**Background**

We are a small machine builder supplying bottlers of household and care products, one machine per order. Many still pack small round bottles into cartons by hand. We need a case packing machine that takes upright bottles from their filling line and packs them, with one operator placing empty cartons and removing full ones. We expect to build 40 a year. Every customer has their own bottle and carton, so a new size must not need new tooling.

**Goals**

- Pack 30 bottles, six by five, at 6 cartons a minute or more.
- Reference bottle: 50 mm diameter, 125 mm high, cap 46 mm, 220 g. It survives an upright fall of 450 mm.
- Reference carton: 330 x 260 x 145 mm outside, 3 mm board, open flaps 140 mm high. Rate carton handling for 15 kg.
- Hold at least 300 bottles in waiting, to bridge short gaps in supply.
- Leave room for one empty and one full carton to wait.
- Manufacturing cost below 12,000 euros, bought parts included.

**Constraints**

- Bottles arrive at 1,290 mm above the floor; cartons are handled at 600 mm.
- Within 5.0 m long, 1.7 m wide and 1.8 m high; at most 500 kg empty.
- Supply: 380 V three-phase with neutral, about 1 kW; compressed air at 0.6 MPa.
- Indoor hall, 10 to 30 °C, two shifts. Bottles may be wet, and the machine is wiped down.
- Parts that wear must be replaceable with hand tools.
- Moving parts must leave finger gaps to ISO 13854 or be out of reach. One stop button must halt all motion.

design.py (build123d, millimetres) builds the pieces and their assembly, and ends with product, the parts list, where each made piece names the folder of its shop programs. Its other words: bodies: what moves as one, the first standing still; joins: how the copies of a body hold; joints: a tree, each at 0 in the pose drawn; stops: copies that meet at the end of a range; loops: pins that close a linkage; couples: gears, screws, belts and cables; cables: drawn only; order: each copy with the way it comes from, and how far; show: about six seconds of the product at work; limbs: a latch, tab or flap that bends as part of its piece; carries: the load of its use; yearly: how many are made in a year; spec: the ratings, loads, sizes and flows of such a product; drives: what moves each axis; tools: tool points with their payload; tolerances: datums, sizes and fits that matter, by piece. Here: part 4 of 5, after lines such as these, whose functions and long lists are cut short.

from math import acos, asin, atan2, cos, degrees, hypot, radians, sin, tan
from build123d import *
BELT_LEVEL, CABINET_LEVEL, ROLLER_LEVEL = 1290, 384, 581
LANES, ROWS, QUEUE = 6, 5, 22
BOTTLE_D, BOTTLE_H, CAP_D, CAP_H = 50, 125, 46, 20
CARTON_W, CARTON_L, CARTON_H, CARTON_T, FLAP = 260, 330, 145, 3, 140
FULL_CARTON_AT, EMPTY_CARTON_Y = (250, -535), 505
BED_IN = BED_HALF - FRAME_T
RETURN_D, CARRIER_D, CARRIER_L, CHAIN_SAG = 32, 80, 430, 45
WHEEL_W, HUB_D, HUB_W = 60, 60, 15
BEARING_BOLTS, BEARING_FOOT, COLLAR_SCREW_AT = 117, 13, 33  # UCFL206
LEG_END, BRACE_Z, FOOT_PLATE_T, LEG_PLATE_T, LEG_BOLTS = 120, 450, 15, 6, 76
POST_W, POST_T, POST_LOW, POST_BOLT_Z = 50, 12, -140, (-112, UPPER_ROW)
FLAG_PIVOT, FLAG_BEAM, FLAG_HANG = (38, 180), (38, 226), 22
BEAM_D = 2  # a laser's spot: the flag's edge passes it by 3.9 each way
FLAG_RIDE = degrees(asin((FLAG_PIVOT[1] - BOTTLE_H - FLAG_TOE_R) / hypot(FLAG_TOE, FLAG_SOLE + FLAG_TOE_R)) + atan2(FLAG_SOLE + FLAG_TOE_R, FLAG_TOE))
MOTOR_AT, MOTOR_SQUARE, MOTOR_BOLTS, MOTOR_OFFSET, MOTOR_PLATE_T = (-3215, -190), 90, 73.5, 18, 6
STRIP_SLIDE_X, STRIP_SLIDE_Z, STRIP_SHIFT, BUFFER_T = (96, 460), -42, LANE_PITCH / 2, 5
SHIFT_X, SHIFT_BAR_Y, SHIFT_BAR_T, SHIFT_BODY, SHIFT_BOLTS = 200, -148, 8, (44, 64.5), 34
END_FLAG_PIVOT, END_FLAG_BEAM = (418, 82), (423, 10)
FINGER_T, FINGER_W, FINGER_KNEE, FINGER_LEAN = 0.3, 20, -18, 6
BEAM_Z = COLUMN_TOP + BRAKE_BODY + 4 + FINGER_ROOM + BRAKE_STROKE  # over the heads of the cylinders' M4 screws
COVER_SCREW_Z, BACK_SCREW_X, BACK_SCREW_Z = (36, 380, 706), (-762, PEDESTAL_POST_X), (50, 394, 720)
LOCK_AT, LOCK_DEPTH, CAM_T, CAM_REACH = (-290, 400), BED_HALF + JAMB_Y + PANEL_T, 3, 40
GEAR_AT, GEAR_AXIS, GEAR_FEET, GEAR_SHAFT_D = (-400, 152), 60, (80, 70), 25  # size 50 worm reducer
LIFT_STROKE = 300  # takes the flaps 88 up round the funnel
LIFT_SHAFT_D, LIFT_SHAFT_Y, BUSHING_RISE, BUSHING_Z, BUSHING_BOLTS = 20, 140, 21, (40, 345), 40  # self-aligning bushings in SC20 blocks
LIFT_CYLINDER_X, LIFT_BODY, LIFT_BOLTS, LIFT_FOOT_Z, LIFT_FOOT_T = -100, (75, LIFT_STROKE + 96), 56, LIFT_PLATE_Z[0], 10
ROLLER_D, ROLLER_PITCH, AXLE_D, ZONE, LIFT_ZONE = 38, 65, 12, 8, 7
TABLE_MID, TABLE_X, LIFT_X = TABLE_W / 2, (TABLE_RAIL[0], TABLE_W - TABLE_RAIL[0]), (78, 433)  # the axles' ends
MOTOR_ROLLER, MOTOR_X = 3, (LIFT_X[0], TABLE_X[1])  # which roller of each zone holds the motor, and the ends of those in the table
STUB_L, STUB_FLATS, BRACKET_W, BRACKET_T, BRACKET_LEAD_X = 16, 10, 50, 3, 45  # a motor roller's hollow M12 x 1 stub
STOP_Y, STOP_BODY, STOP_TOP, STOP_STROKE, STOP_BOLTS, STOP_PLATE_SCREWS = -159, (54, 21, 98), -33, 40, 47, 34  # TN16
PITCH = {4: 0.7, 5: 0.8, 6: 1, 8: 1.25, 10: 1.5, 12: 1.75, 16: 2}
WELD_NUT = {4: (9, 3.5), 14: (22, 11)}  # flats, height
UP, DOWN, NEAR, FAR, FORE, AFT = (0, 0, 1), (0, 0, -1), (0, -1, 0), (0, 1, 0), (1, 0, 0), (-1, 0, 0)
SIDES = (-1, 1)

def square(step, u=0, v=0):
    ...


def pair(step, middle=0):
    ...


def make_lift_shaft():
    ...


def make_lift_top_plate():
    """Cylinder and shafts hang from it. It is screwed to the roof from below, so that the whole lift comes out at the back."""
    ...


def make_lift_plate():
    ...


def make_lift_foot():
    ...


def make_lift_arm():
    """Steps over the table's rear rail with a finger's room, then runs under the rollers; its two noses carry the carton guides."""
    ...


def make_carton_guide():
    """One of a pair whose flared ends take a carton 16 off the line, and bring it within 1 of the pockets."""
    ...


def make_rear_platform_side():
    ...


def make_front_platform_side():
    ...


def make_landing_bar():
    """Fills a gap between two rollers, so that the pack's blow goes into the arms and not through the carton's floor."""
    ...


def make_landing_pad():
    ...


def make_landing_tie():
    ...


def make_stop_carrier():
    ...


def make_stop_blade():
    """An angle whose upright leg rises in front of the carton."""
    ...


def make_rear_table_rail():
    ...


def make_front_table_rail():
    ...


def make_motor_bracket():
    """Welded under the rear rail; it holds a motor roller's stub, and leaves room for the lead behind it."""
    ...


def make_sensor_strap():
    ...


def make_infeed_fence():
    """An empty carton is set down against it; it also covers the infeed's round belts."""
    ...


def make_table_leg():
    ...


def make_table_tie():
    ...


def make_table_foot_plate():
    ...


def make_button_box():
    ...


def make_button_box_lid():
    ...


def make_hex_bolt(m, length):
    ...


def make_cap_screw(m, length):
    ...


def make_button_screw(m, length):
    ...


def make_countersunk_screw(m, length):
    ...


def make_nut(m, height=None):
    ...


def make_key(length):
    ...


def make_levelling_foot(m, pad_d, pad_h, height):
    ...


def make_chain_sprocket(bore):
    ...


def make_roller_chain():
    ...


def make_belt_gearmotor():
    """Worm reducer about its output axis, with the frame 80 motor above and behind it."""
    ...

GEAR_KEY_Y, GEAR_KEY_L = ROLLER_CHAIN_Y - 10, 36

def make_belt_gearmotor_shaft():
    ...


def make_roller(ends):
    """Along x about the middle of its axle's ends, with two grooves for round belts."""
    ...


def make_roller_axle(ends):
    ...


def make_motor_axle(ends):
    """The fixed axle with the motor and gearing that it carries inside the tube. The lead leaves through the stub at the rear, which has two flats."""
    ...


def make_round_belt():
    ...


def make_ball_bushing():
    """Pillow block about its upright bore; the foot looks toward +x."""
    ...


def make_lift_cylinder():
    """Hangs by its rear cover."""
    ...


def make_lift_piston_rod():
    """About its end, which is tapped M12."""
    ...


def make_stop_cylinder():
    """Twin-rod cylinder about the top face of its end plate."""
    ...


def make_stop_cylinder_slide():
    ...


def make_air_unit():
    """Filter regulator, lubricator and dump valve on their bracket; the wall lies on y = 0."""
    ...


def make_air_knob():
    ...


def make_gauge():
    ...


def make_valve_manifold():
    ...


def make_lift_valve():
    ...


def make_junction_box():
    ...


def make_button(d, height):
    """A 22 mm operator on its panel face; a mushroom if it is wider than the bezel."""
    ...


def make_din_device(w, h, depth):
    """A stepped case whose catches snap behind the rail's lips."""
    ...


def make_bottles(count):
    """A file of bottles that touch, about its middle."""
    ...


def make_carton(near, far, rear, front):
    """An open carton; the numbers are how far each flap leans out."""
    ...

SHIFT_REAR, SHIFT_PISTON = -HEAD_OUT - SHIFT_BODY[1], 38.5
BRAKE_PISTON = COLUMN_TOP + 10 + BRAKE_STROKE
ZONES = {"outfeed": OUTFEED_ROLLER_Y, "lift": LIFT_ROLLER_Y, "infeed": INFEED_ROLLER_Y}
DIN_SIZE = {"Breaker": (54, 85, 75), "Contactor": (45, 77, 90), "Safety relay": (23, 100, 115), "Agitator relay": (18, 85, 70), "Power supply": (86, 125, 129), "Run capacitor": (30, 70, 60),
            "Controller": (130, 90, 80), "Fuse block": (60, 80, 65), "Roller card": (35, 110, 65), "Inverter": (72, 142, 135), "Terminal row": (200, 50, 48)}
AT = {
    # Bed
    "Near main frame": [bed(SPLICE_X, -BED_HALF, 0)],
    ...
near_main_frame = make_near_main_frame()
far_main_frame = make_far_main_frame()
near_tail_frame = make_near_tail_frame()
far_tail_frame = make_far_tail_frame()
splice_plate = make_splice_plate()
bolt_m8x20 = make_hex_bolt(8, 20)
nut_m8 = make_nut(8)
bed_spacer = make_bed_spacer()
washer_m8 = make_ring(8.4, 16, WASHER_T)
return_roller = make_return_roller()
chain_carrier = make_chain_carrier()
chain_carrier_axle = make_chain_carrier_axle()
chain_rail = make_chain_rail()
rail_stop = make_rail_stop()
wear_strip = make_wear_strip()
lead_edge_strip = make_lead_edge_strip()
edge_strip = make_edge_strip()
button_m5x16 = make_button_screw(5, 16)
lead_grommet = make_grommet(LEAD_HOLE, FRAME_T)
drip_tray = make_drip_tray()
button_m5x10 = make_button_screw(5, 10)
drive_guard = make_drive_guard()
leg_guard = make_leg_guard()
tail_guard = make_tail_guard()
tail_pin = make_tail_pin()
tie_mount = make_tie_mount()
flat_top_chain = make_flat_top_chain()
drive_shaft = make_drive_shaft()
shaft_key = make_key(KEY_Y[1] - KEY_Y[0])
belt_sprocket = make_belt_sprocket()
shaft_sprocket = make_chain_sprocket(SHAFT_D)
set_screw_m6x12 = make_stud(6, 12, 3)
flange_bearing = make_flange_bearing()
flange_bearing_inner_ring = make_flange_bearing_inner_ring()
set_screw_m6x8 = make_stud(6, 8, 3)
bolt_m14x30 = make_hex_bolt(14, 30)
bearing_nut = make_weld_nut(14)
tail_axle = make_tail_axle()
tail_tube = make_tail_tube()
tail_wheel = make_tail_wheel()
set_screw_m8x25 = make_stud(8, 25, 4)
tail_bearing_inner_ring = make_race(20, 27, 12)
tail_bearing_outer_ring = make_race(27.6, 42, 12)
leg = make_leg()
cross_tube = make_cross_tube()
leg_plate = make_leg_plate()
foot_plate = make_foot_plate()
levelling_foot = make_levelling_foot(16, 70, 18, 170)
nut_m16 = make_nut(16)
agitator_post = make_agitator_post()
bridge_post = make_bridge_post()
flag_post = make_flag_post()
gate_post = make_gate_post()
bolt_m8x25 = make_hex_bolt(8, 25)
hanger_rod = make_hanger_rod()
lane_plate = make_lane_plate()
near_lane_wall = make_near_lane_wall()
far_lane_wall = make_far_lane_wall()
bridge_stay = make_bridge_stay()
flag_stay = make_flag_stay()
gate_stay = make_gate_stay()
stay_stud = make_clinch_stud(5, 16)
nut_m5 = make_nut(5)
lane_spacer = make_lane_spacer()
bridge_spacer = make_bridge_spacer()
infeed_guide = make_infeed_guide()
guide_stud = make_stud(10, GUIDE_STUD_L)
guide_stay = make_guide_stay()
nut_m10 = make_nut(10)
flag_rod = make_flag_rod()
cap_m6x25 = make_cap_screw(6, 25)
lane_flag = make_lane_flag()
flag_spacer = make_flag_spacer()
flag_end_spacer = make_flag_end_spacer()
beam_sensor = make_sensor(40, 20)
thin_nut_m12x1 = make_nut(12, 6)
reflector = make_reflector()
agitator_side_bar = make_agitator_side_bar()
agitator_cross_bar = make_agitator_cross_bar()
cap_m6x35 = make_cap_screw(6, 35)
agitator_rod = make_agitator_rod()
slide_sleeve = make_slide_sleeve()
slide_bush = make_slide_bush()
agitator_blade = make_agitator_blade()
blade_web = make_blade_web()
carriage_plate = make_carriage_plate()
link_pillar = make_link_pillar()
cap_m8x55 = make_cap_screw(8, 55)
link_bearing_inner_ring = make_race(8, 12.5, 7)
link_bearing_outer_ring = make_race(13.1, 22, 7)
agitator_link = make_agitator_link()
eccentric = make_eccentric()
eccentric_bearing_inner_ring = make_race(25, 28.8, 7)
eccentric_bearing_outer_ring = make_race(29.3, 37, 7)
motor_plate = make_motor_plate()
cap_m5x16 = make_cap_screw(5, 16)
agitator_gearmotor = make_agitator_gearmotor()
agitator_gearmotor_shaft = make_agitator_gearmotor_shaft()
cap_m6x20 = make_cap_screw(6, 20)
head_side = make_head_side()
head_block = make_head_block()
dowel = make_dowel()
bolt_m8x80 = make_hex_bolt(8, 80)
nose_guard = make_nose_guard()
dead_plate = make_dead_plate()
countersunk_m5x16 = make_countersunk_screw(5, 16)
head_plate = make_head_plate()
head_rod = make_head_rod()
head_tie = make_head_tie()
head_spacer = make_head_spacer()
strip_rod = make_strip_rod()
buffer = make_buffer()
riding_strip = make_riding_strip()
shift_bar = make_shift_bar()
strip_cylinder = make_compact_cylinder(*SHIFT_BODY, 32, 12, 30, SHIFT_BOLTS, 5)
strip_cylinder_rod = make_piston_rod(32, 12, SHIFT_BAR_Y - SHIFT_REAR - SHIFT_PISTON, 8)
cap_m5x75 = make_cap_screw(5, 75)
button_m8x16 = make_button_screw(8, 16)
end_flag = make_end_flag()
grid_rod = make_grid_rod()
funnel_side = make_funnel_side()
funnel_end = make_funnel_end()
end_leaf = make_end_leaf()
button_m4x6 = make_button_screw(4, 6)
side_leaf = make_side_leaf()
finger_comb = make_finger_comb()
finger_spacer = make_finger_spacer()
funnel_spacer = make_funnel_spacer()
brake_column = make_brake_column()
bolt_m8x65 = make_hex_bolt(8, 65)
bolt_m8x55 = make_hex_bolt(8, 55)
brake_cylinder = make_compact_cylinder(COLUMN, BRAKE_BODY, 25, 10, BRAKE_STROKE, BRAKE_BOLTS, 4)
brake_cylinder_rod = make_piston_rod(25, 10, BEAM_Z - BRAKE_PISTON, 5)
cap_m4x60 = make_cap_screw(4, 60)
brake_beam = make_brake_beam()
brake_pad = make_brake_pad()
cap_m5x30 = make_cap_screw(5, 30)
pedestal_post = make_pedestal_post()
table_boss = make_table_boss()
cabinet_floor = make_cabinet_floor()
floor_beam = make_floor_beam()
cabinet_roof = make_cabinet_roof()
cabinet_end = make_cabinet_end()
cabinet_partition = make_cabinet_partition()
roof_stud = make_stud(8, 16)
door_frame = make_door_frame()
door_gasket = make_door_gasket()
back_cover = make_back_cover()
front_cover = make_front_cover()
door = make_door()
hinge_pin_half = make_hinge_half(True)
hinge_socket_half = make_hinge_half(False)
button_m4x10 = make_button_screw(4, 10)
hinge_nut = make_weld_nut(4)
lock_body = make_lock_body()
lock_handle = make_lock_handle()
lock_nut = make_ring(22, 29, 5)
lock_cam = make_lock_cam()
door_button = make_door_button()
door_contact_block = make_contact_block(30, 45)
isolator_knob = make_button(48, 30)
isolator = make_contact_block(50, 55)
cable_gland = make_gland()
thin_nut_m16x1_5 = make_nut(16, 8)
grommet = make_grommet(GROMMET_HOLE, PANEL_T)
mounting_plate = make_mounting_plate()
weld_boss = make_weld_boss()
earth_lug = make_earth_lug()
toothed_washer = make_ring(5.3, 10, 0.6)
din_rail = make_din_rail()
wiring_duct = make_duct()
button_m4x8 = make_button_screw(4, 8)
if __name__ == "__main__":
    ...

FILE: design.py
    breaker = make_din_device(*DIN_SIZE["Breaker"])
    contactor = make_din_device(*DIN_SIZE["Contactor"])
    safety_relay = make_din_device(*DIN_SIZE["Safety relay"])
    agitator_relay = make_din_device(*DIN_SIZE["Agitator relay"])
    power_supply = make_din_device(*DIN_SIZE["Power supply"])
    run_capacitor = make_din_device(*DIN_SIZE["Run capacitor"])
    controller = make_din_device(*DIN_SIZE["Controller"])
    fuse_block = make_din_device(*DIN_SIZE["Fuse block"])
    roller_card = make_din_device(*DIN_SIZE["Roller card"])
    inverter = make_din_device(*DIN_SIZE["Inverter"])
    terminal_row = make_din_device(*DIN_SIZE["Terminal row"])
    air_service_unit = make_air_unit()
    regulator_knob = make_air_knob()
    pressure_gauge = make_gauge()
    valve_manifold = make_valve_manifold()
    lift_valve = make_lift_valve()
    junction_box = make_junction_box()
    cap_m4x16 = make_cap_screw(4, 16)
    belt_gearmotor = make_belt_gearmotor()
    belt_gearmotor_shaft = make_belt_gearmotor_shaft()
    motor_key = make_key(GEAR_KEY_L)
    motor_sprocket = make_chain_sprocket(GEAR_SHAFT_D)
    roller_chain = make_roller_chain()
    lift_shaft = make_lift_shaft()
    lift_top_plate = make_lift_top_plate()
    countersunk_m8x25 = make_countersunk_screw(8, 25)
    cap_m6x16 = make_cap_screw(6, 16)
    lift_plate = make_lift_plate()
    lift_foot = make_lift_foot()
    ball_bushing = make_ball_bushing()
    button_m6x20 = make_button_screw(6, 20)
    lift_cylinder = make_lift_cylinder()
    lift_cylinder_rod = make_lift_piston_rod()
    bolt_m12x25 = make_hex_bolt(12, 25)
    lift_arm = make_lift_arm()
    carton_guide = make_carton_guide()
    rear_platform_side = make_rear_platform_side()
    front_platform_side = make_front_platform_side()
    landing_tie = make_landing_tie()
    landing_bar = make_landing_bar()
    landing_pad = make_landing_pad()
    stop_carrier = make_stop_carrier()
    stop_cylinder = make_stop_cylinder()
    stop_cylinder_slide = make_stop_cylinder_slide()
    cap_m4x30 = make_cap_screw(4, 30)
    stop_blade = make_stop_blade()
    cap_m4x10 = make_cap_screw(4, 10)
    lift_roller = make_roller(LIFT_X)
    lift_roller_axle = make_roller_axle(LIFT_X)
    lift_motor_axle = make_motor_axle(LIFT_X)
    rear_table_rail = make_rear_table_rail()
    front_table_rail = make_front_table_rail()
    table_leg = make_table_leg()
    table_tie = make_table_tie()
    table_foot_plate = make_table_foot_plate()
    table_foot = make_levelling_foot(10, 30, 8, 40)
    thin_nut_m10 = make_nut(10, 5)
    cap_m6x12 = make_cap_screw(6, 12)
    table_roller = make_roller(TABLE_X)
    table_roller_axle = make_roller_axle(TABLE_X)
    table_motor_roller = make_roller(MOTOR_X)
    table_motor_axle = make_motor_axle(MOTOR_X)
    cap_m8x16 = make_cap_screw(8, 16)
    motor_bracket = make_motor_bracket()
    sensor_strap = make_sensor_strap()
    infeed_fence = make_infeed_fence()
    round_belt = make_round_belt()
    button_box_lid = make_button_box_lid()
    button_box = make_button_box()
    box_button = make_button(24, 15)
    mode_switch = make_button(24, 26)
    emergency_stop_button = make_button(40, 34)
    bottle_queue = make_bottles(QUEUE)
    bottle_row = make_bottles(ROWS)
    full_carton = make_carton(80, 2, 8, 88)
    filled_carton = make_carton(35, 3, 12, 8)
    empty_carton = make_carton(0, 0, 0, 0)

    assembly = Compound(children=[
        AT["Near main frame"][0] * near_main_frame,  # Near main frame-1
        AT["Far main frame"][0] * far_main_frame,  # Far main frame-1
        AT["Near tail frame"][0] * near_tail_frame,  # Near tail frame-1
        AT["Far tail frame"][0] * far_tail_frame,  # Far tail frame-1
        *[place * splice_plate for place in AT["Splice plate"]],  # Splice plate
        *[place * bolt_m8x20 for place in AT["Splice bolt"]],  # Splice bolt
        *[place * nut_m8 for place in AT["Splice nut"]],  # Splice nut
        *[place * bed_spacer for place in AT["Bed spacer"]],  # Bed spacer
        *[place * bolt_m8x20 for place in AT["Spacer bolt"]],  # Spacer bolt
        *[place * washer_m8 for place in AT["Take-up washer"]],  # Take-up washer
        *[place * bolt_m8x20 for place in AT["Take-up bolt"]],  # Take-up bolt
        AT["Return roller"][0] * return_roller,  # Return roller-1
        *[place * chain_carrier for place in AT["Chain carrier"]],  # Chain carrier
        *[place * chain_carrier_axle for place in AT["Chain carrier axle"]],  # Chain carrier axle
        *[place * chain_rail for place in AT["Chain rail"]],  # Chain rail
        AT["Rail stop"][0] * rail_stop,  # Rail stop-1
        *[place * wear_strip for place in AT["Wear strip"]],  # Wear strip
        AT["Lead edge strip"][0] * lead_edge_strip,  # Lead edge strip-1
        *[place * edge_strip for place in AT["Edge strip"]],  # Edge strip
        *[place * button_m5x16 for place in AT["Edge strip screw"]],  # Edge strip screw
        *[place * lead_grommet for place in AT["Lead grommet"]],  # Lead grommet
        *[place * drip_tray for place in AT["Drip tray"]],  # Drip tray
        *[place * button_m5x10 for place in AT["Tray screw"]],  # Tray screw
        AT["Drive guard"][0] * drive_guard,  # Drive guard-1
        *[place * button_m5x10 for place in AT["Drive guard screw"]],  # Drive guard screw
        AT["Leg guard"][0] * leg_guard,  # Leg guard-1
        *[place * button_m5x10 for place in AT["Leg guard screw"]],  # Leg guard screw
        AT["Tail guard"][0] * tail_guard,  # Tail guard-1
        *[place * button_m5x10 for place in AT["Tail guard screw"]],  # Tail guard screw
        AT["Tail pin"][0] * tail_pin,  # Tail pin-1
        AT["Tail pin nut"][0] * nut_m8,  # Tail pin nut-1
        *[place * tie_mount for place in AT["Tie mount"]],  # Tie mount
        *[place * flat_top_chain for place in AT["Flat-top chain"]],  # Flat-top chain
        AT["Drive shaft"][0] * drive_shaft,  # Drive shaft-1
        AT["Shaft key"][0] * shaft_key,  # Shaft key-1
        *[place * belt_sprocket for place in AT["Belt sprocket"]],  # Belt sprocket
        AT["Shaft sprocket"][0] * shaft_sprocket,  # Shaft sprocket-1
        *[place * set_screw_m6x12 for place in AT["Sprocket set screw"]],  # Sprocket set screw
        *[place * flange_bearing for place in AT["Flange bearing"]],  # Flange bearing
        *[place * flange_bearing_inner_ring for place in AT["Flange bearing inner ring"]],  # Flange bearing inner ring
        *[place * set_screw_m6x8 for place in AT["Collar screw"]],  # Collar screw
        *[place * bolt_m14x30 for place in AT["Bearing bolt"]],  # Bearing bolt
        *[place * bearing_nut for place in AT["Bearing nut"]],  # Bearing nut
        AT["Tail axle"][0] * tail_axle,  # Tail axle-1
        AT["Tail tube"][0] * tail_tube,  # Tail tube-1
        *[place * tail_wheel for place in AT["Tail wheel"]],  # Tail wheel
        *[place * set_screw_m8x25 for place in AT["Wheel set screw"]],  # Wheel set screw
        *[place * tail_bearing_inner_ring for place in AT["Tail bearing inner ring"]],  # Tail bearing inner ring
        *[place * tail_bearing_outer_ring for place in AT["Tail bearing outer ring"]],  # Tail bearing outer ring
        *[place * leg for place in AT["Leg"]],  # Leg
        *[place * cross_tube for place in AT["Cross tube"]],  # Cross tube
        *[place * leg_plate for place in AT["Leg plate"]],  # Leg plate
        *[place * foot_plate for place in AT["Foot plate"]],  # Foot plate
        *[place * levelling_foot for place in AT["Levelling foot"]],  # Levelling foot
        *[place * nut_m16 for place in AT["Foot lock nut"]],  # Foot lock nut
        *[place * bolt_m8x20 for place in AT["Leg bolt"]],  # Leg bolt
        *[place * nut_m8 for place in AT["Leg nut"]],  # Leg nut
        *[place * agitator_post for place in AT["Agitator post"]],  # Agitator post
        *[place * bridge_post for place in AT["Bridge post"]],  # Bridge post
        *[place * flag_post for place in AT["Flag post"]],  # Flag post
        *[place * gate_post for place in AT["Gate post"]],  # Gate post
        *[place * bolt_m8x25 for place in AT["Post bolt"]],  # Post bolt
        *[place * nut_m8 for place in AT["Post nut"]],  # Post nut
        *[place * hanger_rod for place in AT["Hanger rod"]],  # Hanger rod
        *[place * bolt_m8x25 for place in AT["Hanger bolt"]],  # Hanger bolt
        *[place * lane_plate for place in AT["Lane plate"]],  # Lane plate
        AT["Near lane wall"][0] * near_lane_wall,  # Near lane wall-1
        AT["Far lane wall"][0] * far_lane_wall,  # Far lane wall-1
        *[place * bridge_stay for place in AT["Bridge stay"]],  # Bridge stay
        *[place * flag_stay for place in AT["Flag stay"]],  # Flag stay
        *[place * gate_stay for place in AT["Gate stay"]],  # Gate stay
        *[place * stay_stud for place in AT["Stay stud"]],  # Stay stud
        *[place * nut_m5 for place in AT["Stay nut"]],  # Stay nut
        *[place * lane_spacer for place in AT["Lane spacer"]],  # Lane spacer
        *[place * bridge_spacer for place in AT["Bridge spacer"]],  # Bridge spacer
        *[place * infeed_guide for place in AT["Infeed guide"]],  # Infeed guide
        *[place * guide_stud for place in AT["Guide stud"]],  # Guide stud
        *[place * guide_stay for place in AT["Guide stay"]],  # Guide stay
        *[place * nut_m10 for place in AT["Guide stay nut"]],  # Guide stay nut
        *[place * nut_m10 for place in AT["Inner guide nut"]],  # Inner guide nut
        *[place * nut_m10 for place in AT["Outer guide nut"]],  # Outer guide nut
        *[place * flag_rod for place in AT["Flag rod"]],  # Flag rod
        *[place * cap_m6x25 for place in AT["Flag rod screw"]],  # Flag rod screw
        *[place * lane_flag for place in AT["Lane flag"]],  # Lane flag
        *[place * flag_spacer for place in AT["Flag spacer"]],  # Flag spacer
        *[place * flag_end_spacer for place in AT["Flag end spacer"]],  # Flag end spacer
        *[place * beam_sensor for place in AT["Beam sensor"]],  # Beam sensor
        *[place * thin_nut_m12x1 for place in AT["Sensor nut"]],  # Sensor nut
        *[place * reflector for place in AT["Reflector"]],  # Reflector
        *[place * agitator_side_bar for place in AT["Agitator side bar"]],  # Agitator side bar
        *[place * agitator_cross_bar for place in AT["Agitator cross bar"]],  # Agitator cross bar
        *[place * cap_m6x35 for place in AT["Cross bar screw"]],  # Cross bar screw
        *[place * agitator_rod for place in AT["Agitator rod"]],  # Agitator rod
        *[place * bolt_m8x25 for place in AT["Agitator rod bolt"]],  # Agitator rod bolt
        *[place * slide_sleeve for place in AT["Slide sleeve"]],  # Slide sleeve
        *[place * slide_bush for place in AT["Slide bush"]],  # Slide bush
        *[place * agitator_blade for place in AT["Agitator blade"]],  # Agitator blade
        *[place * blade_web for place in AT["Blade web"]],  # Blade web
        AT["Carriage plate"][0] * carriage_plate,  # Carriage plate-1
        AT["Link pillar"][0] * link_pillar,  # Link pillar-1
        AT["Pillar screw"][0] * cap_m8x55,  # Pillar screw-1
        AT["Pillar nut"][0] * nut_m8,  # Pillar nut-1
        AT["Link bearing inner ring"][0] * link_bearing_inner_ring,  # Link bearing inner ring-1
        AT["Link bearing outer ring"][0] * link_bearing_outer_ring,  # Link bearing outer ring-1
        AT["Agitator link"][0] * agitator_link,  # Agitator link-1
        AT["Eccentric"][0] * eccentric,  # Eccentric-1
        AT["Eccentric bearing inner ring"][0] * eccentric_bearing_inner_ring,  # Eccentric bearing inner ring-1
        AT["Eccentric bearing outer ring"][0] * eccentric_bearing_outer_ring,  # Eccentric bearing outer ring-1
        AT["Eccentric set screw"][0] * set_screw_m6x12,  # Eccentric set screw-1
        AT["Motor plate"][0] * motor_plate,  # Motor plate-1
        *[place * cap_m5x16 for place in AT["Motor plate screw"]],  # Motor plate screw
        AT["Agitator gearmotor"][0] * agitator_gearmotor,  # Agitator gearmotor-1
        AT["Agitator gearmotor shaft"][0] * agitator_gearmotor_shaft,  # Agitator gearmotor shaft-1
        *[place * cap_m6x20 for place in AT["Agitator motor screw"]],  # Agitator motor screw
        *[place * head_side for place in AT["Head side"]],  # Head side
        *[place * head_block for place in AT["Head block"]],  # Head block
        *[place * dowel for place in AT["Side dowel"]],  # Side dowel
        *[place * dowel for place in AT["Frame dowel"]],  # Frame dowel
        *[place * bolt_m8x80 for place in AT["Head bolt"]],  # Head bolt
        AT["Nose guard"][0] * nose_guard,  # Nose guard-1
        *[place * button_m5x10 for place in AT["Nose guard screw"]],  # Nose guard screw
        AT["Dead plate"][0] * dead_plate,  # Dead plate-1
        *[place * countersunk_m5x16 for place in AT["Dead plate screw"]],  # Dead plate screw
        *[place * head_plate for place in AT["Head plate"]],  # Head plate
        *[place * head_rod for place in AT["Head rod"]],  # Head rod
        AT["Head tie"][0] * head_tie,  # Head tie-1
        *[place * head_spacer for place in AT["Head spacer"]],  # Head spacer
        *[place * bolt_m8x25 for place in AT["Head rod bolt"]],  # Head rod bolt
        *[place * strip_rod for place in AT["Strip rod"]],  # Strip rod
        *[place * buffer for place in AT["Buffer"]],  # Buffer
        *[place * riding_strip for place in AT["Riding strip"]],  # Riding strip
        AT["Shift bar"][0] * shift_bar,  # Shift bar-1
        AT["Strip cylinder"][0] * strip_cylinder,  # Strip cylinder-1
        AT["Strip cylinder rod"][0] * strip_cylinder_rod,  # Strip cylinder rod-1
        *[place * cap_m5x75 for place in AT["Strip cylinder screw"]],  # Strip cylinder screw
        AT["Shift bar screw"][0] * button_m8x16,  # Shift bar screw-1
        *[place * end_flag for place in AT["End flag"]],  # End flag
        *[place * grid_rod for place in AT["Grid rod"]],  # Grid rod
        *[place * cap_m6x25 for place in AT["Grid rod screw"]],  # Grid rod screw
        *[place * funnel_side for place in AT["Funnel side"]],  # Funnel side
        *[place * funnel_end for place in AT["Funnel end"]],  # Funnel end
        *[place * end_leaf for place in AT["End leaf"]],  # End leaf
        *[place * button_m4x6 for place in AT["End leaf screw"]],  # End leaf screw
        *[place * side_leaf for place in AT["Side leaf"]],  # Side leaf
        *[place * finger_comb for place in AT["Finger comb"]],  # Finger comb
        *[place * finger_spacer for place in AT["Finger spacer"]],  # Finger spacer
        *[place * funnel_spacer for place in AT["Funnel spacer"]],  # Funnel spacer
        *[place * brake_column for place in AT["Brake column"]],  # Brake column
        *[place * bolt_m8x65 for place in AT["Column bolt"]],  # Column bolt
        *[place * bolt_m8x55 for place in AT["Lower column bolt"]],  # Lower column bolt
        *[place * brake_cylinder for place in AT["Brake cylinder"]],  # Brake cylinder
        *[place * brake_cylinder_rod for place in AT["Brake cylinder rod"]],  # Brake cylinder rod
        *[place * cap_m4x60 for place in AT["Brake cylinder screw"]],  # Brake cylinder screw
        AT["Brake beam"][0] * brake_beam,  # Brake beam-1
        AT["Brake pad"][0] * brake_pad,  # Brake pad-1
        *[place * cap_m5x30 for place in AT["Brake beam screw"]],  # Brake beam screw
        *[place * pedestal_post for place in AT["Pedestal post"]],  # Pedestal post
        *[place * table_boss for place in AT["Table boss"]],  # Table boss
        AT["Cabinet floor"][0] * cabinet_floor,  # Cabinet floor-1
        AT["Floor beam"][0] * floor_beam,  # Floor beam-1
        AT["Cabinet roof"][0] * cabinet_roof,  # Cabinet roof-1
        AT["Cabinet end"][0] * cabinet_end,  # Cabinet end-1
        AT["Cabinet partition"][0] * cabinet_partition,  # Cabinet partition-1
        *[place * roof_stud for place in AT["Roof stud"]],  # Roof stud
        *[place * nut_m8 for place in AT["Roof nut"]],  # Roof nut
        AT["Door frame"][0] * door_frame,  # Door frame-1
        AT["Door gasket"][0] * door_gasket,  # Door gasket-1
        AT["Back cover"][0] * back_cover,  # Back cover-1
        *[place * button_m5x10 for place in AT["Back cover screw"]],  # Back cover screw
        AT["Front cover"][0] * front_cover,  # Front cover-1
        *[place * button_m5x10 for place in AT["Front cover screw"]],  # Front cover screw
        AT["Door"][0] * door,  # Door-1
        *[place * hinge_pin_half for place in AT["Hinge pin half"]],  # Hinge pin half
        *[place * hinge_socket_half for place in AT["Hinge socket half"]],  # Hinge socket half
        *[place * button_m4x10 for place in AT["Hinge screw"]],  # Hinge screw
        *[place * hinge_nut for place in AT["Hinge nut"]],  # Hinge nut
        AT["Lock body"][0] * lock_body,  # Lock body-1
        AT["Lock handle"][0] * lock_handle,  # Lock handle-1
        AT["Lock nut"][0] * lock_nut,  # Lock nut-1
        AT["Lock cam"][0] * lock_cam,  # Lock cam-1
        AT["Cam screw"][0] * button_m5x10,  # Cam screw-1
        *[place * door_button for place in AT["Door button"]],  # Door button
        *[place * door_contact_block for place in AT["Door contact block"]],  # Door contact block
        AT["Isolator knob"][0] * isolator_knob,  # Isolator knob-1
        AT["Isolator"][0] * isolator,  # Isolator-1
        *[place * cable_gland for place in AT["Cable gland"]],  # Cable gland
        *[place * thin_nut_m16x1_5 for place in AT["Gland nut"]],  # Gland nut
        *[place * grommet for place in AT["Grommet"]],  # Grommet
        AT["Mounting plate"][0] * mounting_plate,  # Mounting plate-1
        *[place * weld_boss for place in AT["Weld boss"]],  # Weld boss
        *[place * button_m5x10 for place in AT["Panel screw"]],  # Panel screw
        *[place * earth_lug for place in AT["Earth lug"]],  # Earth lug
        *[place * toothed_washer for place in AT["Toothed washer"]],  # Toothed washer
        *[place * button_m5x10 for place in AT["Earth screw"]],  # Earth screw
        *[place * din_rail for place in AT["DIN rail"]],  # DIN rail
        *[place * wiring_duct for place in AT["Wiring duct"]],  # Wiring duct
        *[place * button_m4x8 for place in AT["Rail screw"]],  # Rail screw
        AT["Breaker"][0] * breaker,  # Breaker-1
        *[place * contactor for place in AT["Contactor"]],  # Contactor
        AT["Safety relay"][0] * safety_relay,  # Safety relay-1
        AT["Agitator relay"][0] * agitator_relay,  # Agitator relay-1
        AT["Power supply"][0] * power_supply,  # Power supply-1
        AT["Run capacitor"][0] * run_capacitor,  # Run capacitor-1
        AT["Controller"][0] * controller,  # Controller-1
        AT["Fuse block"][0] * fuse_block,  # Fuse block-1
        *[place * roller_card for place in AT["Roller card"]],  # Roller card
        AT["Inverter"][0] * inverter,  # Inverter-1
        AT["Terminal row"][0] * terminal_row,  # Terminal row-1
        AT["Air service unit"][0] * air_service_unit,  # Air service unit-1
        AT["Regulator knob"][0] * regulator_knob,  # Regulator knob-1
        AT["Pressure gauge"][0] * pressure_gauge,  # Pressure gauge-1
        *[place * button_m5x10 for place in AT["Air unit screw"]],  # Air unit screw
        AT["Valve manifold"][0] * valve_manifold,  # Valve manifold-1
        AT["Lift valve"][0] * lift_valve,  # Lift valve-1
        AT["Junction box"][0] * junction_box,  # Junction box-1
        *[place * cap_m4x16 for place in AT["Valve screw"]],  # Valve screw
        *[place * hinge_nut for place in AT["Valve nut"]],  # Valve nut
        AT["Carton sensor"][0] * beam_sensor,  # Carton sensor-1
        *[place * thin_nut_m12x1 for place in AT["Carton sensor nut"]],  # Carton sensor nut
        AT["Belt gearmotor"][0] * belt_gearmotor,  # Belt gearmotor-1
        AT["Belt gearmotor shaft"][0] * belt_gearmotor_shaft,  # Belt gearmotor shaft-1
        *[place * washer_m8 for place in AT["Gearmotor washer"]],  # Gearmotor washer
        *[place * bolt_m8x20 for place in AT["Gearmotor bolt"]],  # Gearmotor bolt
        AT["Motor key"][0] * motor_key,  # Motor key-1
        AT["Motor sprocket"][0] * motor_sprocket,  # Motor sprocket-1
        AT["Motor set screw"][0] * set_screw_m6x12,  # Motor set screw-1
        AT["Roller chain"][0] * roller_chain,  # Roller chain-1
        *[place * lift_shaft for place in AT["Lift shaft"]],  # Lift shaft
        *[place * bolt_m8x20 for place in AT["Lift shaft bolt"]],  # Lift shaft bolt
        AT["Lift top plate"][0] * lift_top_plate,  # Lift top plate-1
        *[place * countersunk_m8x25 for place in AT["Lift top bolt"]],  # Lift top bolt
        *[place * cap_m6x16 for place in AT["Top plate screw"]],  # Top plate screw
        AT["Lift plate"][0] * lift_plate,  # Lift plate-1
        AT["Lift foot"][0] * lift_foot,  # Lift foot-1
        *[place * ball_bushing for place in AT["Ball bushing"]],  # Ball bushing
        *[place * button_m6x20 for place in AT["Bushing screw"]],  # Bushing screw
        AT["Lift cylinder"][0] * lift_cylinder,  # Lift cylinder-1
        AT["Lift cylinder rod"][0] * lift_cylinder_rod,  # Lift cylinder rod-1
        AT["Lift rod bolt"][0] * bolt_m12x25,  # Lift rod bolt-1
        *[place * lift_arm for place in AT["Lift arm"]],  # Lift arm
        *[place * cap_m6x20 for place in AT["Lift arm screw"]],  # Lift arm screw
        *[place * carton_guide for place in AT["Carton guide"]],  # Carton guide
        *[place * countersunk_m5x16 for place in AT["Carton guide screw"]],  # Carton guide screw
        AT["Rear platform side"][0] * rear_platform_side,  # Rear platform side-1
        AT["Front platform side"][0] * front_platform_side,  # Front platform side-1
        *[place * landing_tie for place in AT["Landing tie"]],  # Landing tie
        *[place * landing_bar for place in AT["Landing bar"]],  # Landing bar
        *[place * landing_pad for place in AT["Landing pad"]],  # Landing pad
        AT["Stop carrier"][0] * stop_carrier,  # Stop carrier-1
        AT["Stop cylinder"][0] * stop_cylinder,  # Stop cylinder-1
        AT["Stop cylinder slide"][0] * stop_cylinder_slide,  # Stop cylinder slide-1
        *[place * cap_m4x30 for place in AT["Stop cylinder screw"]],  # Stop cylinder screw
        AT["Stop blade"][0] * stop_blade,  # Stop blade-1
        *[place * cap_m4x10 for place in AT["Stop blade screw"]],  # Stop blade screw
        *[place * lift_roller for place in AT["Lift roller"]],  # Lift roller
        *[place * lift_roller_axle for place in AT["Lift roller axle"]],  # Lift roller axle
        AT["Lift motor roller"][0] * lift_roller,  # Lift motor roller-1
        AT["Lift motor axle"][0] * lift_motor_axle,  # Lift motor axle-1
        *[place * button_m8x16 for place in AT["Lift roller screw"]],  # Lift roller screw
        AT["Lift motor nut"][0] * thin_nut_m12x1,  # Lift motor nut-1
        AT["Rear table rail"][0] * rear_table_rail,  # Rear table rail-1
        AT["Front table rail"][0] * front_table_rail,  # Front table rail-1
        *[place * table_leg for place in AT["Table leg"]],  # Table leg
        *[place * table_tie for place in AT["Table tie"]],  # Table tie
        *[place * table_foot_plate for place in AT["Table foot plate"]],  # Table foot plate
        *[place * table_foot for place in AT["Table foot"]],  # Table foot
        *[place * thin_nut_m10 for place in AT["Table foot nut"]],  # Table foot nut
        *[place * cap_m6x12 for place in AT["Table screw"]],  # Table screw
        *[place * table_roller for place in AT["Table roller"]],  # Table roller
        *[place * table_roller_axle for place in AT["Table roller axle"]],  # Table roller axle
        *[place * table_motor_roller for place in AT["Table motor roller"]],  # Table motor roller
        *[place * table_motor_axle for place in AT["Table motor axle"]],  # Table motor axle
        *[place * cap_m8x16 for place in AT["Table roller screw"]],  # Table roller screw
        *[place * motor_bracket for place in AT["Motor bracket"]],  # Motor bracket
        *[place * thin_nut_m12x1 for place in AT["Table motor nut"]],  # Table motor nut
        *[place * sensor_strap for place in AT["Sensor strap"]],  # Sensor strap
        *[place * beam_sensor for place in AT["Zone sensor"]],  # Zone sensor
        *[place * thin_nut_m12x1 for place in AT["Zone sensor nut"]],  # Zone sensor nut
        AT["Infeed fence"][0] * infeed_fence,  # Infeed fence-1
        *[place * cap_m5x16 for place in AT["Fence screw"]],  # Fence screw
        *[place * nut_m5 for place in AT["Fence nut"]],  # Fence nut
        *[place * round_belt for place in AT["Round belt"]],  # Round belt
        AT["Button box lid"][0] * button_box_lid,  # Button box lid-1
        AT["Button box"][0] * button_box,  # Button box-1
        *[place * button_m5x10 for place in AT["Button box screw"]],  # Button box screw
        *[place * box_button for place in AT["Box button"]],  # Box button
        AT["Mode switch"][0] * mode_switch,  # Mode switch-1
        AT["Emergency stop button"][0] * emergency_stop_button,  # Emergency stop button-1
        *[place * door_contact_block for place in AT["Box contact block"]],  # Box contact block
        *[place * bottle_queue for place in AT["Bottle queue"]],  # Bottle queue
        *[place * bottle_row for place in AT["Bottle row"]],  # Bottle row
        AT["Full carton"][0] * full_carton,  # Full carton-1
        AT["Filled carton"][0] * filled_carton,  # Filled carton-1
        AT["Empty carton"][0] * empty_carton,  # Empty carton-1
    ])


# ======== The product

STAINLESS, ALUMINIUM, STEEL, ACETAL = "stainless steel 304", "aluminium 6061-T6", "mild steel S235", "acetal (POM)"
DARK, BRIGHT, ANODISED, BLACK_COAT, GREY_COAT = "#2c303a paint", "stainless steel", "aluminium", "#1e2426 paint", "#5c6888 paint"


def made(material, finish, *names):
    return {name: {"folder": name.lower().replace(" ", "_"), "material": material, "finish": finish} for name in names}


def standard(code, *names):
    """Screws and nuts are A2 stainless, unless they are welded to steel; those in metal go in with medium thread lock."""
    return {name: {"bought": code, **({"finish": BRIGHT, "material": STAINLESS} if code.startswith(("ISO", "ROD", "STUD")) else {})} for name in names}


def unit(what, finish, material, grams, *threads, **more):
    return {"bought": what, "finish": finish, "material": material, "grams": grams, **({"threads": list(threads)} if threads else {}), **more}


def thread(d, start, way, length, pitch=None, male=False):
    return {"male": male, "d": d, "pitch": pitch or PITCH[d], "from": list(start), "to": [p + w * length for p, w in zip(start, way)]}


def axle_threads(ends):
    return [thread(8, (s * (ends[1] - ends[0]) / 2, 0, 0), (-s, 0, 0), 16) for s in SIDES]


def motor_axle_threads(ends):
    return [thread(12, ((ends[0] - ends[1]) / 2, 0, 0), AFT, STUB_L, 1, True), axle_threads(ends)[1]]


def each(*pieces):
    return [f"{piece}-{k + 1}" for piece in pieces for k in range(len(AT[piece]))]


def some(piece, *numbers):
    return [f"{piece}-{k}" for k in numbers]


def place_of(copy):
    piece, _, number = copy.rpartition("-")
    return AT[piece][int(number) - 1]


def spot(copy):
    return [round(v, 3) for v in place_of(copy).position]


def on_side(s, *pieces):
    return [copy for copy in each(*pieces) if spot(copy)[1] * s > 0]


def within(x0, x1, *pieces):
    return [copy for copy in each(*pieces) if x0 <= spot(copy)[0] <= x1]


def put(way, travel, *copies):
    return {"put": list(copies), "from": list(way), "travel": travel}


def bring(copy, *moves):
    return {"put": [copy], "path": [list(move) for move in moves]}


def group(name, first, *steps):
    return {"group": name, "steps": [{"put": [first]}, *steps]}


def driven(copies, travel=40):
    """Screws, nuts and the like, each along its own axis."""
    ways = {}
    for copy in copies:
        ways.setdefault(tuple(round(v) for v in Plane(place_of(copy)).z_dir), []).append(copy)
    return [put(way, travel, *alike) for way, alike in ways.items()]


def stacked(copies, travel):
    """Threaded on from the far side, one layer after the other."""
    layers = {}
    for copy in copies:
        layers.setdefault(spot(copy)[1], []).append(copy)
    return [put(FAR, travel, *layers[y]) for y in sorted(layers)]


def joined(how, firsts, seconds):
    return [[a, b, how] for a in firsts for b in seconds]


def paired(how, firsts, seconds):
    return [[a, b, how] for a, b in zip(firsts, seconds)]


BELT_MOTOR = "three-phase motor 380 V 550 W, frame 80, with size 50 worm gear 40:1, 35 rpm"
AGITATOR_MOTOR = "induction motor 220 V 60 W, 90 square, with gear head 15:1, 90 rpm"
STRIP_CYLINDER = "compact air cylinder 32 bore x 30, with two reed position switches"
BRAKE_CYLINDER = "compact air cylinder 25 bore x 20, with a long rod and two reed position switches"
LIFT_CYLINDER = f"cushioned air cylinder 63 bore x {LIFT_STROKE}, rod tapped M12, with two reed position switches"
STOP_CYLINDER = "twin-rod air cylinder 16 bore x 40, with two reed position switches"
AIR_UNIT = "filter regulator, lubricator and 24 V dump valve G1/4, 10 bar"
HINGE, LOCK, FLANGE_BEARING = "flag hinge 80, screw-on", "quarter-turn cabinet lock with handle", "flange bearing UCFL206, with set screws"
LIFT_ROLLER, TABLE_ROLLER = (f"grooved conveyor roller 38 x {front - rear}, sealed ball bearings" for rear, front in (LIFT_X, TABLE_X))
LIFT_DRUM, TABLE_DRUM = (f"motor roller 38 x {front - rear}, 24 V 35 W brushless, planetary gearbox 25:1, Hall encoder" for rear, front in (LIFT_X, MOTOR_X))
CARRIER = f"plastic conveyor roller {CARRIER_D} x {CARRIER_L} on a {2 * BED_IN} axle, sealed ball bearings"
OPERATOR, COLLAR = thread(22, (0, 0, 0), DOWN, 14, 1.5, True), thread(22, (0, 0, 0), UP, 14, 1.5)
BARREL = thread(12, (0, 0, -20), UP, 40, 1, True)

pieces = {
    **made(STAINLESS, DARK, "Near main frame", "Far main frame", "Near tail frame", "Far tail frame", "Splice plate", "Tail guard", "Lane plate", "Infeed guide",
           "Agitator blade", "Near lane wall", "Far lane wall", "Blade web"),
    **made(STAINLESS, BRIGHT, "Bed spacer", "Chain rail", "Rail stop", "Tail pin", "Drive shaft", "Tail axle", "Tail tube", "Hanger rod", "Flag rod", "Agitator rod",
           "Slide sleeve", "Carriage plate", "Link pillar", "Eccentric", "Drip tray", "Drive guard", "Nose guard", "Dead plate", "Head plate", "Head rod", "Head tie", "Strip rod",
           "Riding strip", "Shift bar", "Grid rod", "Funnel side", "Funnel end", "Lift arm", "Carton guide", "Rear platform side", "Stop carrier", "Front cover",
           "Rear table rail", "Front table rail", "Table leg", "Table tie", "Table foot plate", "Button box lid", "Button box", "Leg guard", "Front platform side",
           "Landing tie", "Landing bar", "Motor bracket", "Sensor strap", "Infeed fence"),
    **made(ALUMINIUM, ANODISED, "Agitator post", "Bridge post", "Flag post", "Gate post", "Lane spacer", "Bridge spacer", "Flag spacer", "Flag end spacer",
           "Agitator side bar", "Agitator cross bar", "Agitator link", "Motor plate", "Head side", "Head block", "Head spacer", "Finger spacer", "Funnel spacer",
           "Brake column", "Brake beam", "Stop blade", "Bridge stay", "Flag stay", "Gate stay", "Guide stay", "Lift top plate"),
    **made(STEEL, BLACK_COAT, "Leg", "Cross tube", "Leg plate", "Foot plate"),
    **made(STEEL, GREY_COAT, "Pedestal post", "Cabinet floor", "Cabinet roof", "Cabinet end", "Cabinet partition", "Back cover", "Door", "Door frame", "Floor beam",
           "Weld boss", "Table boss"),
    **made(STEEL, "zinc steel", "Lift plate", "Lift foot"),
    **made("galvanised steel DX51D", "zinc steel", "Mounting plate"),
    **made("hardened shaft steel", "chrome", "Lift shaft"),
    **made(ACETAL, "white plastic", "Return roller", "Slide bush", "Tail wheel"),
    **made(ACETAL, "#0878e0 plastic", "Lane flag", "End flag"),
    **made("HDPE", "#18b8a8 plastic", "Wear strip", "Edge strip", "Lead edge strip"),
    **made("rubber NBR", "black rubber", "Buffer", "Landing pad"),
    **made("foam", "dark grey plastic", "Brake pad"),
    **made("stainless spring steel 301", BRIGHT, "Finger comb", "Side leaf", "End leaf"),
    **standard("BEARING 6004", "Tail bearing inner ring", "Tail bearing outer ring"),
    **standard("BEARING 608", "Link bearing inner ring", "Link bearing outer ring"),
    **standard("BEARING 6805", "Eccentric bearing inner ring", "Eccentric bearing outer ring"),
    **standard("GLAND M16", "Cable gland"),
    **standard("ISO10642 M5x16", "Dead plate screw", "Carton guide screw"),
    **standard("ISO10642 M8x25", "Lift top bolt"),
    **standard("ISO2338 6x20", "Side dowel", "Frame dowel"),
    **standard("ISO4017 M12x25", "Lift rod bolt"),
    **standard("ISO4017 M14x30", "Bearing bolt"),
    **standard("ISO4017 M8x20", "Splice bolt", "Spacer bolt", "Take-up bolt", "Leg bolt", "Lift shaft bolt", "Gearmotor bolt"),
    **standard("ISO4017 M8x25", "Post bolt", "Hanger bolt", "Agitator rod bolt", "Head rod bolt"),
    **standard("ISO4017 M8x55", "Lower column bolt"),
    **standard("ISO4017 M8x65", "Column bolt"),
    **standard("ISO4017 M8x80", "Head bolt"),
    **standard("ISO4026 M6x12", "Sprocket set screw", "Eccentric set screw", "Motor set screw"),
    **standard("ISO4026 M6x8", "Collar screw"),
    **standard("ISO4026 M8x25", "Wheel set screw"),
    **standard("ISO4032 M10", "Inner guide nut", "Outer guide nut", "Guide stay nut"),
    **standard("ISO4032 M16", "Foot lock nut"),
    **standard("ISO4032 M5", "Stay nut", "Fence nut"),
    **standard("ISO4032 M8", "Splice nut", "Leg nut", "Post nut", "Pillar nut", "Roof nut", "Tail pin nut"),
    **standard("ISO4035 M10", "Table foot nut"),
    **standard("ISO4035 M12x1", "Sensor nut", "Carton sensor nut", "Zone sensor nut", "Lift motor nut", "Table motor nut"),
    **standard("ISO4035 M16x1.5", "Gland nut"),
    **standard("ISO4762 M4x10", "Stop blade screw"),
    **standard("ISO4762 M4x16", "Valve screw"),
    **standard("ISO4762 M4x30", "Stop cylinder screw"),
    **standard("ISO4762 M4x60", "Brake cylinder screw"),
    **standard("ISO4762 M5x16", "Motor plate screw", "Fence screw"),
    **standard("ISO4762 M5x30", "Brake beam screw"),
    **standard("ISO4762 M5x75", "Strip cylinder screw"),
    **standard("ISO4762 M6x12", "Table screw"),
    **standard("ISO4762 M6x16", "Top plate screw"),
    **standard("ISO4762 M6x20", "Agitator motor screw", "Lift arm screw"),
    **standard("ISO4762 M6x25", "Flag rod screw", "Grid rod screw"),
    **standard("ISO4762 M6x35", "Cross bar screw"),
    **standard("ISO4762 M8x16", "Table roller screw"),
    **standard("ISO4762 M8x55", "Pillar screw"),
    **standard("ISO7089 M8", "Take-up washer", "Gearmotor washer"),
    **standard("ISO7380 M4x10", "Hinge screw"),
    **standard("ISO7380 M4x6", "End leaf screw"),
    **standard("ISO7380 M4x8", "Rail screw"),
    **standard("ISO7380 M5x10", "Back cover screw", "Front cover screw", "Cam screw", "Air unit screw", "Button box screw", "Earth screw", "Panel screw",
           "Nose guard screw", "Tray screw", "Drive guard screw", "Leg guard screw", "Tail guard screw"),
    **standard("ISO7380 M5x16", "Edge strip screw"),
    **standard("ISO7380 M6x20", "Bushing screw"),
    **standard("ISO7380 M8x16", "Shift bar screw", "Lift roller screw"),
    **standard("ROD M10x120", "Guide stud"),
    **standard("ROD M8x16", "Roof stud"),
    **standard("STUD M5x16", "Stay stud"),
    "Tie mount": unit("adhesive cable tie mount 25 x 25", "white plastic", "PA6", 2),
    "Flat-top chain": unit("flat-top chain 820-K325, 38.1 pitch", "#aab4c4 plastic", ACETAL, 6700),
    "Chain carrier": unit(CARRIER, "grey plastic", "PVC", 520),
    "Chain carrier axle": unit(CARRIER, BRIGHT, STAINLESS, 440, *axle_threads((-BED_IN, BED_IN))),
    "Roller chain": unit("roller chain 08B-1, 12.7 pitch", "blackened steel", "steel C45", 1300),
    "Shaft key": unit("key steel DIN 6885 A 8 x 7", BRIGHT, STAINLESS, 200),
    "Motor key": unit("key DIN 6885 A 8 x 7 x 36", "steel", "steel C45", 15),

    "Belt sprocket": unit("sprocket for 820 chain, 21 teeth, 30 bore", "white plastic", "PA6", 420, thread(6, (0, -(WHEEL_W + HUB_W) / 2, HUB_D / 2), DOWN, 11.5)),
    "Shaft sprocket": unit("sprocket 08B-1, 17 teeth, 30 bore", "blackened steel", "steel C45", 330, thread(6, (0, -16, 25), DOWN, 6.5)),
    "Motor sprocket": unit("sprocket 08B-1, 17 teeth, 25 bore", "blackened steel", "steel C45", 370, thread(6, (0, -16, 25), DOWN, 9)),
    "Flange bearing": unit(FLANGE_BEARING, "#8cb4e6 paint", "cast iron", 750),
    "Flange bearing inner ring": unit(FLANGE_BEARING, "steel", "bearing steel 100Cr6", 200, *(thread(6, (22.5 * way[0], 22.5 * way[1], COLLAR_SCREW_AT), [-v for v in way], 7.5) for way in (FORE, FAR))),
    "Levelling foot": unit("levelling foot M16 x 150, 70 pad", BRIGHT, STAINLESS, 380, thread(16, (0, 0, 20), UP, 150, male=True)),
    "Table foot": unit("levelling foot M10 x 30, 30 pad", BRIGHT, STAINLESS, 45, thread(10, (0, 0, 10), UP, 30, male=True)),
    "Beam sensor": unit(f"retro-reflective laser sensor M12, class 1, {BEAM_D} mm spot, 24 V, with plug", "chrome", "brass C360", 30, BARREL),
    **{name: unit("diffuse photo sensor M12, 24 V, with plug", "chrome", "brass C360", 30, BARREL) for name in ("Carton sensor", "Zone sensor")},
    "Reflector": unit("micro-prism laser reflector 34, M12 x 1 stud", "white plastic", "acrylic", 8, thread(12, (0, 0, 0), DOWN, 11, 1, True)),
    "Agitator gearmotor": unit(AGITATOR_MOTOR, "#7a1024 paint", "aluminium A380", 3700, *(thread(6, (x, y, 0), DOWN, 16) for x, y in square(MOTOR_BOLTS))),
    "Agitator gearmotor shaft": unit(AGITATOR_MOTOR, "steel", "steel C45", 60),
    "Belt gearmotor": unit(BELT_MOTOR, "#3868a8 paint", "aluminium A380", 13000, *(thread(8, (a * GEAR_FEET[0] / 2, b * GEAR_FEET[1] / 2, -GEAR_AXIS), UP, 16) for a in SIDES for b in SIDES)),
    "Belt gearmotor shaft": unit(BELT_MOTOR, "steel", "steel C45", 600),
    "Strip cylinder": unit(STRIP_CYLINDER, ANODISED, ALUMINIUM, 230),
    "Strip cylinder rod": unit(STRIP_CYLINDER, "chrome", "steel C45", 80, thread(8, (0, 0, SHIFT_BAR_Y - SHIFT_REAR - SHIFT_PISTON), DOWN, 14)),
    "Brake cylinder": unit(BRAKE_CYLINDER, ANODISED, ALUMINIUM, 150),
    "Brake cylinder rod": unit(BRAKE_CYLINDER, "chrome", "steel C45", 55, thread(5, (0, 0, BEAM_Z - BRAKE_PISTON), DOWN, 14)),
    "Lift cylinder": unit(LIFT_CYLINDER, ANODISED, ALUMINIUM, 2300, *(thread(8, (x, y, 0), DOWN, 16) for x, y in square(LIFT_BOLTS))),
    "Lift cylinder rod": unit(LIFT_CYLINDER, "chrome", "steel C45", 1250, thread(12, (0, 0, 0), UP, 20)),
    "Stop cylinder": unit(STOP_CYLINDER, ANODISED, ALUMINIUM, 230),
    "Stop cylinder slide": unit(STOP_CYLINDER, "chrome", "steel C45", 110, *(thread(4, (x, 0, 0), DOWN, 8) for x in pair(STOP_PLATE_SCREWS))),
    "Ball bushing": unit("self-aligning ten-track linear ball bushing 20 x 32 x 42, 4,000 N, sealed, in an SC20 block", ANODISED, ALUMINIUM, 255, *(thread(6, (BUSHING_RISE, y, z), AFT, 14) for y, z in square(BUSHING_BOLTS))),
    "Lift roller": unit(LIFT_ROLLER, "zinc steel", STEEL, 440),
    "Lift roller axle": unit(LIFT_ROLLER, "zinc steel", STEEL, 310, *axle_threads(LIFT_X)),
    "Table roller": unit(TABLE_ROLLER, "zinc steel", STEEL, 550),
    "Table roller axle": unit(TABLE_ROLLER, "zinc steel", STEEL, 390, *axle_threads(TABLE_X)),
    "Lift motor roller": unit(LIFT_DRUM, "zinc steel", STEEL, 520),
    "Lift motor axle": unit(LIFT_DRUM, "zinc steel", STEEL, 830, *motor_axle_threads(LIFT_X)),
    "Table motor roller": unit(TABLE_DRUM, "zinc steel", STEEL, 560),
    "Table motor axle": unit(TABLE_DRUM, "zinc steel", STEEL, 860, *motor_axle_threads(MOTOR_X)),
    "Round belt": unit("urethane round belt 5 mm, welded endless, 10% short", "#b8c4cc plastic", "TPU", 5),
    "Hinge pin half": unit(HINGE, GREY_COAT, STEEL, 55),
    "Hinge socket half": unit(HINGE, GREY_COAT, STEEL, 40),
    "Hinge nut": unit("hexagon weld nut DIN 929 M4, steel", "steel", STEEL, 1.4, thread(4, (0, 0, 0), UP, 3.5)),
    "Valve nut": unit("hexagon weld nut DIN 929 M4, A2", BRIGHT, STAINLESS, 1.4, thread(4, (0, 0, 0), UP, 3.5)),
    "Bearing nut": unit("hexagon weld nut DIN 929 M14, A2", BRIGHT, STAINLESS, 23, thread(14, (0, 0, 0), UP, WELD_NUT[14][1], 2)),
    "Lock body": unit(LOCK, "chrome", "zinc", 130, thread(22, (0, 0, 0), DOWN, 20, 1.5, True)),
    "Lock handle": unit(LOCK, "chrome", "zinc", 110, thread(5, (0, 0, -LOCK_DEPTH - CAM_T), UP, 12)),
    "Lock cam": unit("cam for quarter-turn lock, 40 reach, 8 square", "zinc steel", STEEL, 22),
    "Door gasket": unit("self-adhesive EPDM foam strip 10 x 6", "black rubber", "foam", 20),
    "Lock nut": unit("ring nut M22 x 1.5", "zinc steel", STEEL, 10, thread(22, (0, 0, 0), UP, 5, 1.5)),
    "Door button": unit("lit push button 22 mm with legend plate, 24 V", "chrome", "zinc", 40, OPERATOR),
    "Box button": unit("push button 22 mm", "chrome", "zinc", 35, OPERATOR),
    "Mode switch": unit("selector switch 22 mm", "black plastic", "PA6", 30, OPERATOR),
    "Emergency stop button": unit("latching mushroom button 22 mm, 40 head", "#e81414 plastic", "PA6", 45, OPERATOR),
    "Door contact block": unit("collar with contact block, 24 V 6 A", "black plastic", "PA6-GF30 V0", 35, COLLAR),
    "Box contact block": unit("collar with two contact blocks, 24 V 6 A", "black plastic", "PA6-GF30 V0", 45, COLLAR),
    "Isolator knob": unit("lockable isolator knob, 22 mm", "red plastic", "PA6", 40, OPERATOR),
    "Isolator": unit("isolating switch, three poles, 400 V 16 A", "grey plastic", "PA6-GF30 V0", 150, COLLAR),
    "Grommet": unit("rubber grommet for a 32 hole", "black rubber", "rubber EPDM", 3),
    "Lead grommet": unit("rubber grommet for a 12 hole", "black rubber", "rubber EPDM", 0.5),
    "Toothed washer": unit("toothed lock washer DIN 6798 A 5.3", BRIGHT, STAINLESS, 0.25),
    "Earth lug": unit("ring terminal M5 for two 1.5 mm2 earth wires", "zinc steel", "copper", 2),
    "DIN rail": unit("top-hat rail EN 60715 35 x 7.5", "zinc steel", STEEL, 150),
    "Wiring duct": unit("slotted wiring duct 40 x 40", "grey plastic", "PVC", 130),
    "Breaker": unit("circuit breaker, three poles, 400 V 6 A", "white plastic", "PA6-GF30 V0", 340),
    "Contactor": unit("contactor, four poles, 400 V 9 A or 20 A resistive, 24 V coil", "light grey plastic", "PA6-GF30 V0", 480),
    "Safety relay": unit("safety relay, two channels, 24 V", "yellow plastic", "PC V0", 190),
    "Agitator relay": unit("rail relay 250 V 8 A, 24 V coil, fused", "light grey plastic", "PA6 V0", 70),
    "Power supply": unit("rail power supply 24 V 20 A", ANODISED, ALUMINIUM, 1500),
    "Run capacitor": unit("motor run capacitor 4 uF 450 V, in a rail holder", "white plastic", "PA6 V0", 70),
    "Fuse block": unit("rail fuse block 24 V, three fuses of 5 A", "grey plastic", "PA6 V0", 110),
    "Controller": unit("programmable controller, 24 inputs, 16 outputs, 24 V", "light grey plastic", "PC-ABS V0", 600),
    "Roller card": unit("brushless drive card 24 V 4 A", "black plastic", "PC-ABS V0", 120),
    "Inverter": unit("frequency inverter 380 V 0.75 kW", "dark grey plastic", "PC-ABS V0", 1300),
    "Terminal row": unit("row of 38 rail terminals 2.5 mm2, with earth and fuse terminals", "grey plastic", "PA6 V0", 380),
    "Air service unit": unit(AIR_UNIT, "#1088e0 paint", "aluminium A380", 750, thread(9.7, (0, -52, -5), FAR, 9, 0.907), thread(26, (0, -30, 18), DOWN, 12, 1.5)),
    "Regulator knob": unit("regulator bonnet with spring and setting knob, M26 x 1.5", "black plastic", ACETAL, 50, thread(26, (0, 0, 0), DOWN, 10, 1.5, True)),
    "Pressure gauge": unit("pressure gauge 40, 10 bar, G1/8", "white plastic", "ABS", 50, thread(9.7, (0, 0, 0), DOWN, 7, 0.907, True)),
    "Valve manifold": unit("manifold with three 5/2 solenoid valves 24 V 3 W and a brake regulator", ANODISED, ALUMINIUM, 700),
    "Lift valve": unit("3/2 solenoid valve G3/8 24 V 3 W, with pilot check valve, and a throttle and a 0.06 MPa back-pressure valve in its exhaust", "#182848 plastic", "aluminium A380", 330),
    "Junction box": unit("sensor junction box, eight M8 sockets, 24 V", "#dce8f4 plastic", "PBT-GF30", 120),
    "Bottle queue": unit("filled bottles 50 x 125, a lane's queue", "#5058c8 plastic", "PP", QUEUE * 220, prop=True),
    "Bottle row": unit("filled bottles 50 x 125, a row of five", "#5058c8 plastic", "PP", ROWS * 220, prop=True),
    **{name: unit("corrugated carton 330 x 260 x 145", "#f4e040 paint", "card", 250, prop=True) for name in ("Full carton", "Filled carton", "Empty carton")},
}
for name in ("Finger comb", "Side leaf", "End leaf"):
    pieces[name]["flexible"] = True
pieces["Foot plate"]["threads"] = [thread(16, (0, 0, 0), UP, FOOT_PLATE_T)]
pieces["Tail pin"]["threads"] = [thread(8, (0, 0, -2), DOWN, 10, male=True)]
pieces["Roof stud"].update(material=STEEL, finish="steel")
for name in ("Flag post", "Head side"):
    pieces[name]["threads"] = [thread(12, (x, -POST_T / 2, z), FAR, POST_T, 1) for x, z in [FLAG_BEAM if name == "Flag post" else END_FLAG_BEAM]]

# Rollers in the order of their y, zone by zone
ROLLERS = sorted(each("Table roller", "Table motor roller", "Lift roller", "Lift motor roller"), key=lambda copy: spot(copy)[1])
ZONE_ROLLERS = dict(zip(ZONES, (ROLLERS[:ZONE], ROLLERS[ZONE:-ZONE], ROLLERS[-ZONE:])))
ZONE_BELTS = dict(zip(ZONES, (each("Round belt")[:ZONE - 1], each("Round belt")[ZONE - 1:1 - ZONE], each("Round belt")[1 - ZONE:])))
FLAGS = each("Lane flag", "End flag")
GRID_SPRINGS, HEAD_POSTS = ["Side leaf-1", *each("Finger comb"), "Side leaf-2"], some("Gate post", 2, 4)
*WALL_BOSSES, DOOR_BOSS = each("Weld boss")
PARTITION_BOSSES, END_BOSSES = WALL_BOSSES[:-len(BACK_SCREW_Z)], WALL_BOSSES[-len(BACK_SCREW_Z):]
CABINET_EARTH, DOOR_EARTH = ([f"{piece}-{k}" for piece in ("Earth lug", "Toothed washer", "Earth screw")] for k in (1, 2))
HEAD_ROWS, FILLED_ROWS, FULL_ROWS = (each("Bottle row")[k * LANES:(k + 1) * LANES] for k in range(3))


def axle_of(roller):
    return roller.replace("motor roller", "motor axle").replace("roller-", "roller axle-")


def roller_joint(zone, k):
    return f"{zone} rollers" if k == MOTOR_ROLLER else f"{zone} roller {k + 1}"


def body_of(copy):
    return copy.lower().replace("-", " ")


def hinge(name, on, moves, at, axis, **more):
    return {"name": name, "type": "hinge", "on": on, "moves": moves, "at": spot(at), "axis": list(axis), **more}


def slide(name, on, moves, at, axis, travel, **more):
    return {"name": name, "type": "slide", "on": on, "moves": moves, "at": spot(at), "axis": list(axis), "range": list(travel), **more}


bodies = {
    "frame": ["Cabinet floor-1"],
    "motor shaft": each("Belt gearmotor shaft", "Motor key", "Motor sprocket", "Motor set screw"),
    "drive shaft": each("Drive shaft", "Shaft key", "Belt sprocket", "Shaft sprocket", "Sprocket set screw", "Flange bearing inner ring", "Collar screw"),
    "tail drum": each("Tail tube", "Tail wheel", "Wheel set screw", "Tail bearing outer ring"),
    "eccentric": each("Eccentric", "Agitator gearmotor shaft", "Eccentric set screw", "Eccentric bearing inner ring"),
    "link": each("Agitator link", "Eccentric bearing outer ring", "Link bearing outer ring"),
    "agitator carriage": each("Agitator blade", "Blade web", "Carriage plate", "Link pillar", "Pillar screw", "Pillar nut", "Link bearing inner ring") + some("Slide sleeve", 1, 2) + some("Slide bush", 1, 2, 3, 4),
    "brake beam": each("Brake beam", "Brake pad", "Brake beam screw", "Brake cylinder rod"),
    "strip frame": each("Riding strip", "Shift bar", "Shift bar screw", "Strip cylinder rod") + some("Slide sleeve", 3, 4) + some("Slide bush", 5, 6, 7, 8),
    "lift platform": each("Lift plate", "Lift foot", "Ball bushing", "Bushing screw", "Lift cylinder rod", "Lift rod bolt", "Lift arm", "Lift arm screw", "Rear platform side", "Front platform side",
                          "Landing tie", "Landing bar", "Landing pad", "Stop carrier", "Stop cylinder", "Lift motor nut",
                          "Carton guide", "Carton guide screw", "Stop cylinder screw", "Lift roller axle", "Lift motor axle", "Lift roller screw") + ZONE_BELTS["lift"],
    "stop blade": each("Stop blade", "Stop blade screw", "Stop cylinder slide"),
    "door": each("Door", "Hinge socket half", "Lock body", "Lock nut", "Door button", "Door contact block") + some("Hinge screw", 5, 6, 7, 8) + some("Hinge nut", 5, 6, 7, 8) + [DOOR_BOSS, *DOOR_EARTH],
    "lock handle": each("Lock handle", "Lock cam", "Cam screw"),
    "full carton": each("Full carton") + FULL_ROWS,
    "filled carton": each("Filled carton") + FILLED_ROWS,
    "empty carton": each("Empty carton"),
    **{body_of(copy): [copy] for copy in FLAGS + ROLLERS + HEAD_ROWS + each("Bottle queue", "Return roller", "Chain carrier")},
}

# One cycle: how far the cartons move, the rows fall, the queues feed and the flags swing
# A full carton waits over the outfeed's sensor until it is lifted off, and only then do the rollers index; an empty one waits over the infeed's
INDEX = {"full carton off": 500, "filled carton run": -FULL_CARTON_AT[1], "empty carton run": EMPTY_CARTON_Y}
PAST_THE_STOP = CARTON_L + 60
FALL, FEED = BELT_LEVEL - (ROLLER_LEVEL + ROLLER_D / 2 + CARTON_T), ROWS * BOTTLE_D
FLAG_SWING, END_FLAG_SWING, LANE_NUMBERS = round(FLAG_HANG - FLAG_RIDE, 1), 21, range(1, LANES + 1)
FINGER_SPREAD = FINGER_LEAN - 0.5
END_LEAVES = {"end leaf 1": FINGER_SPREAD, "end leaf 2": FINGER_SPREAD}


def released(k):
    """What has moved before the row of lane k falls through."""
    return {**INDEX, **END_LEAVES, "strip shift": STRIP_SHIFT, f"fingers {2 * k - 1}": FINGER_SPREAD, f"fingers {2 * k}": FINGER_SPREAD}
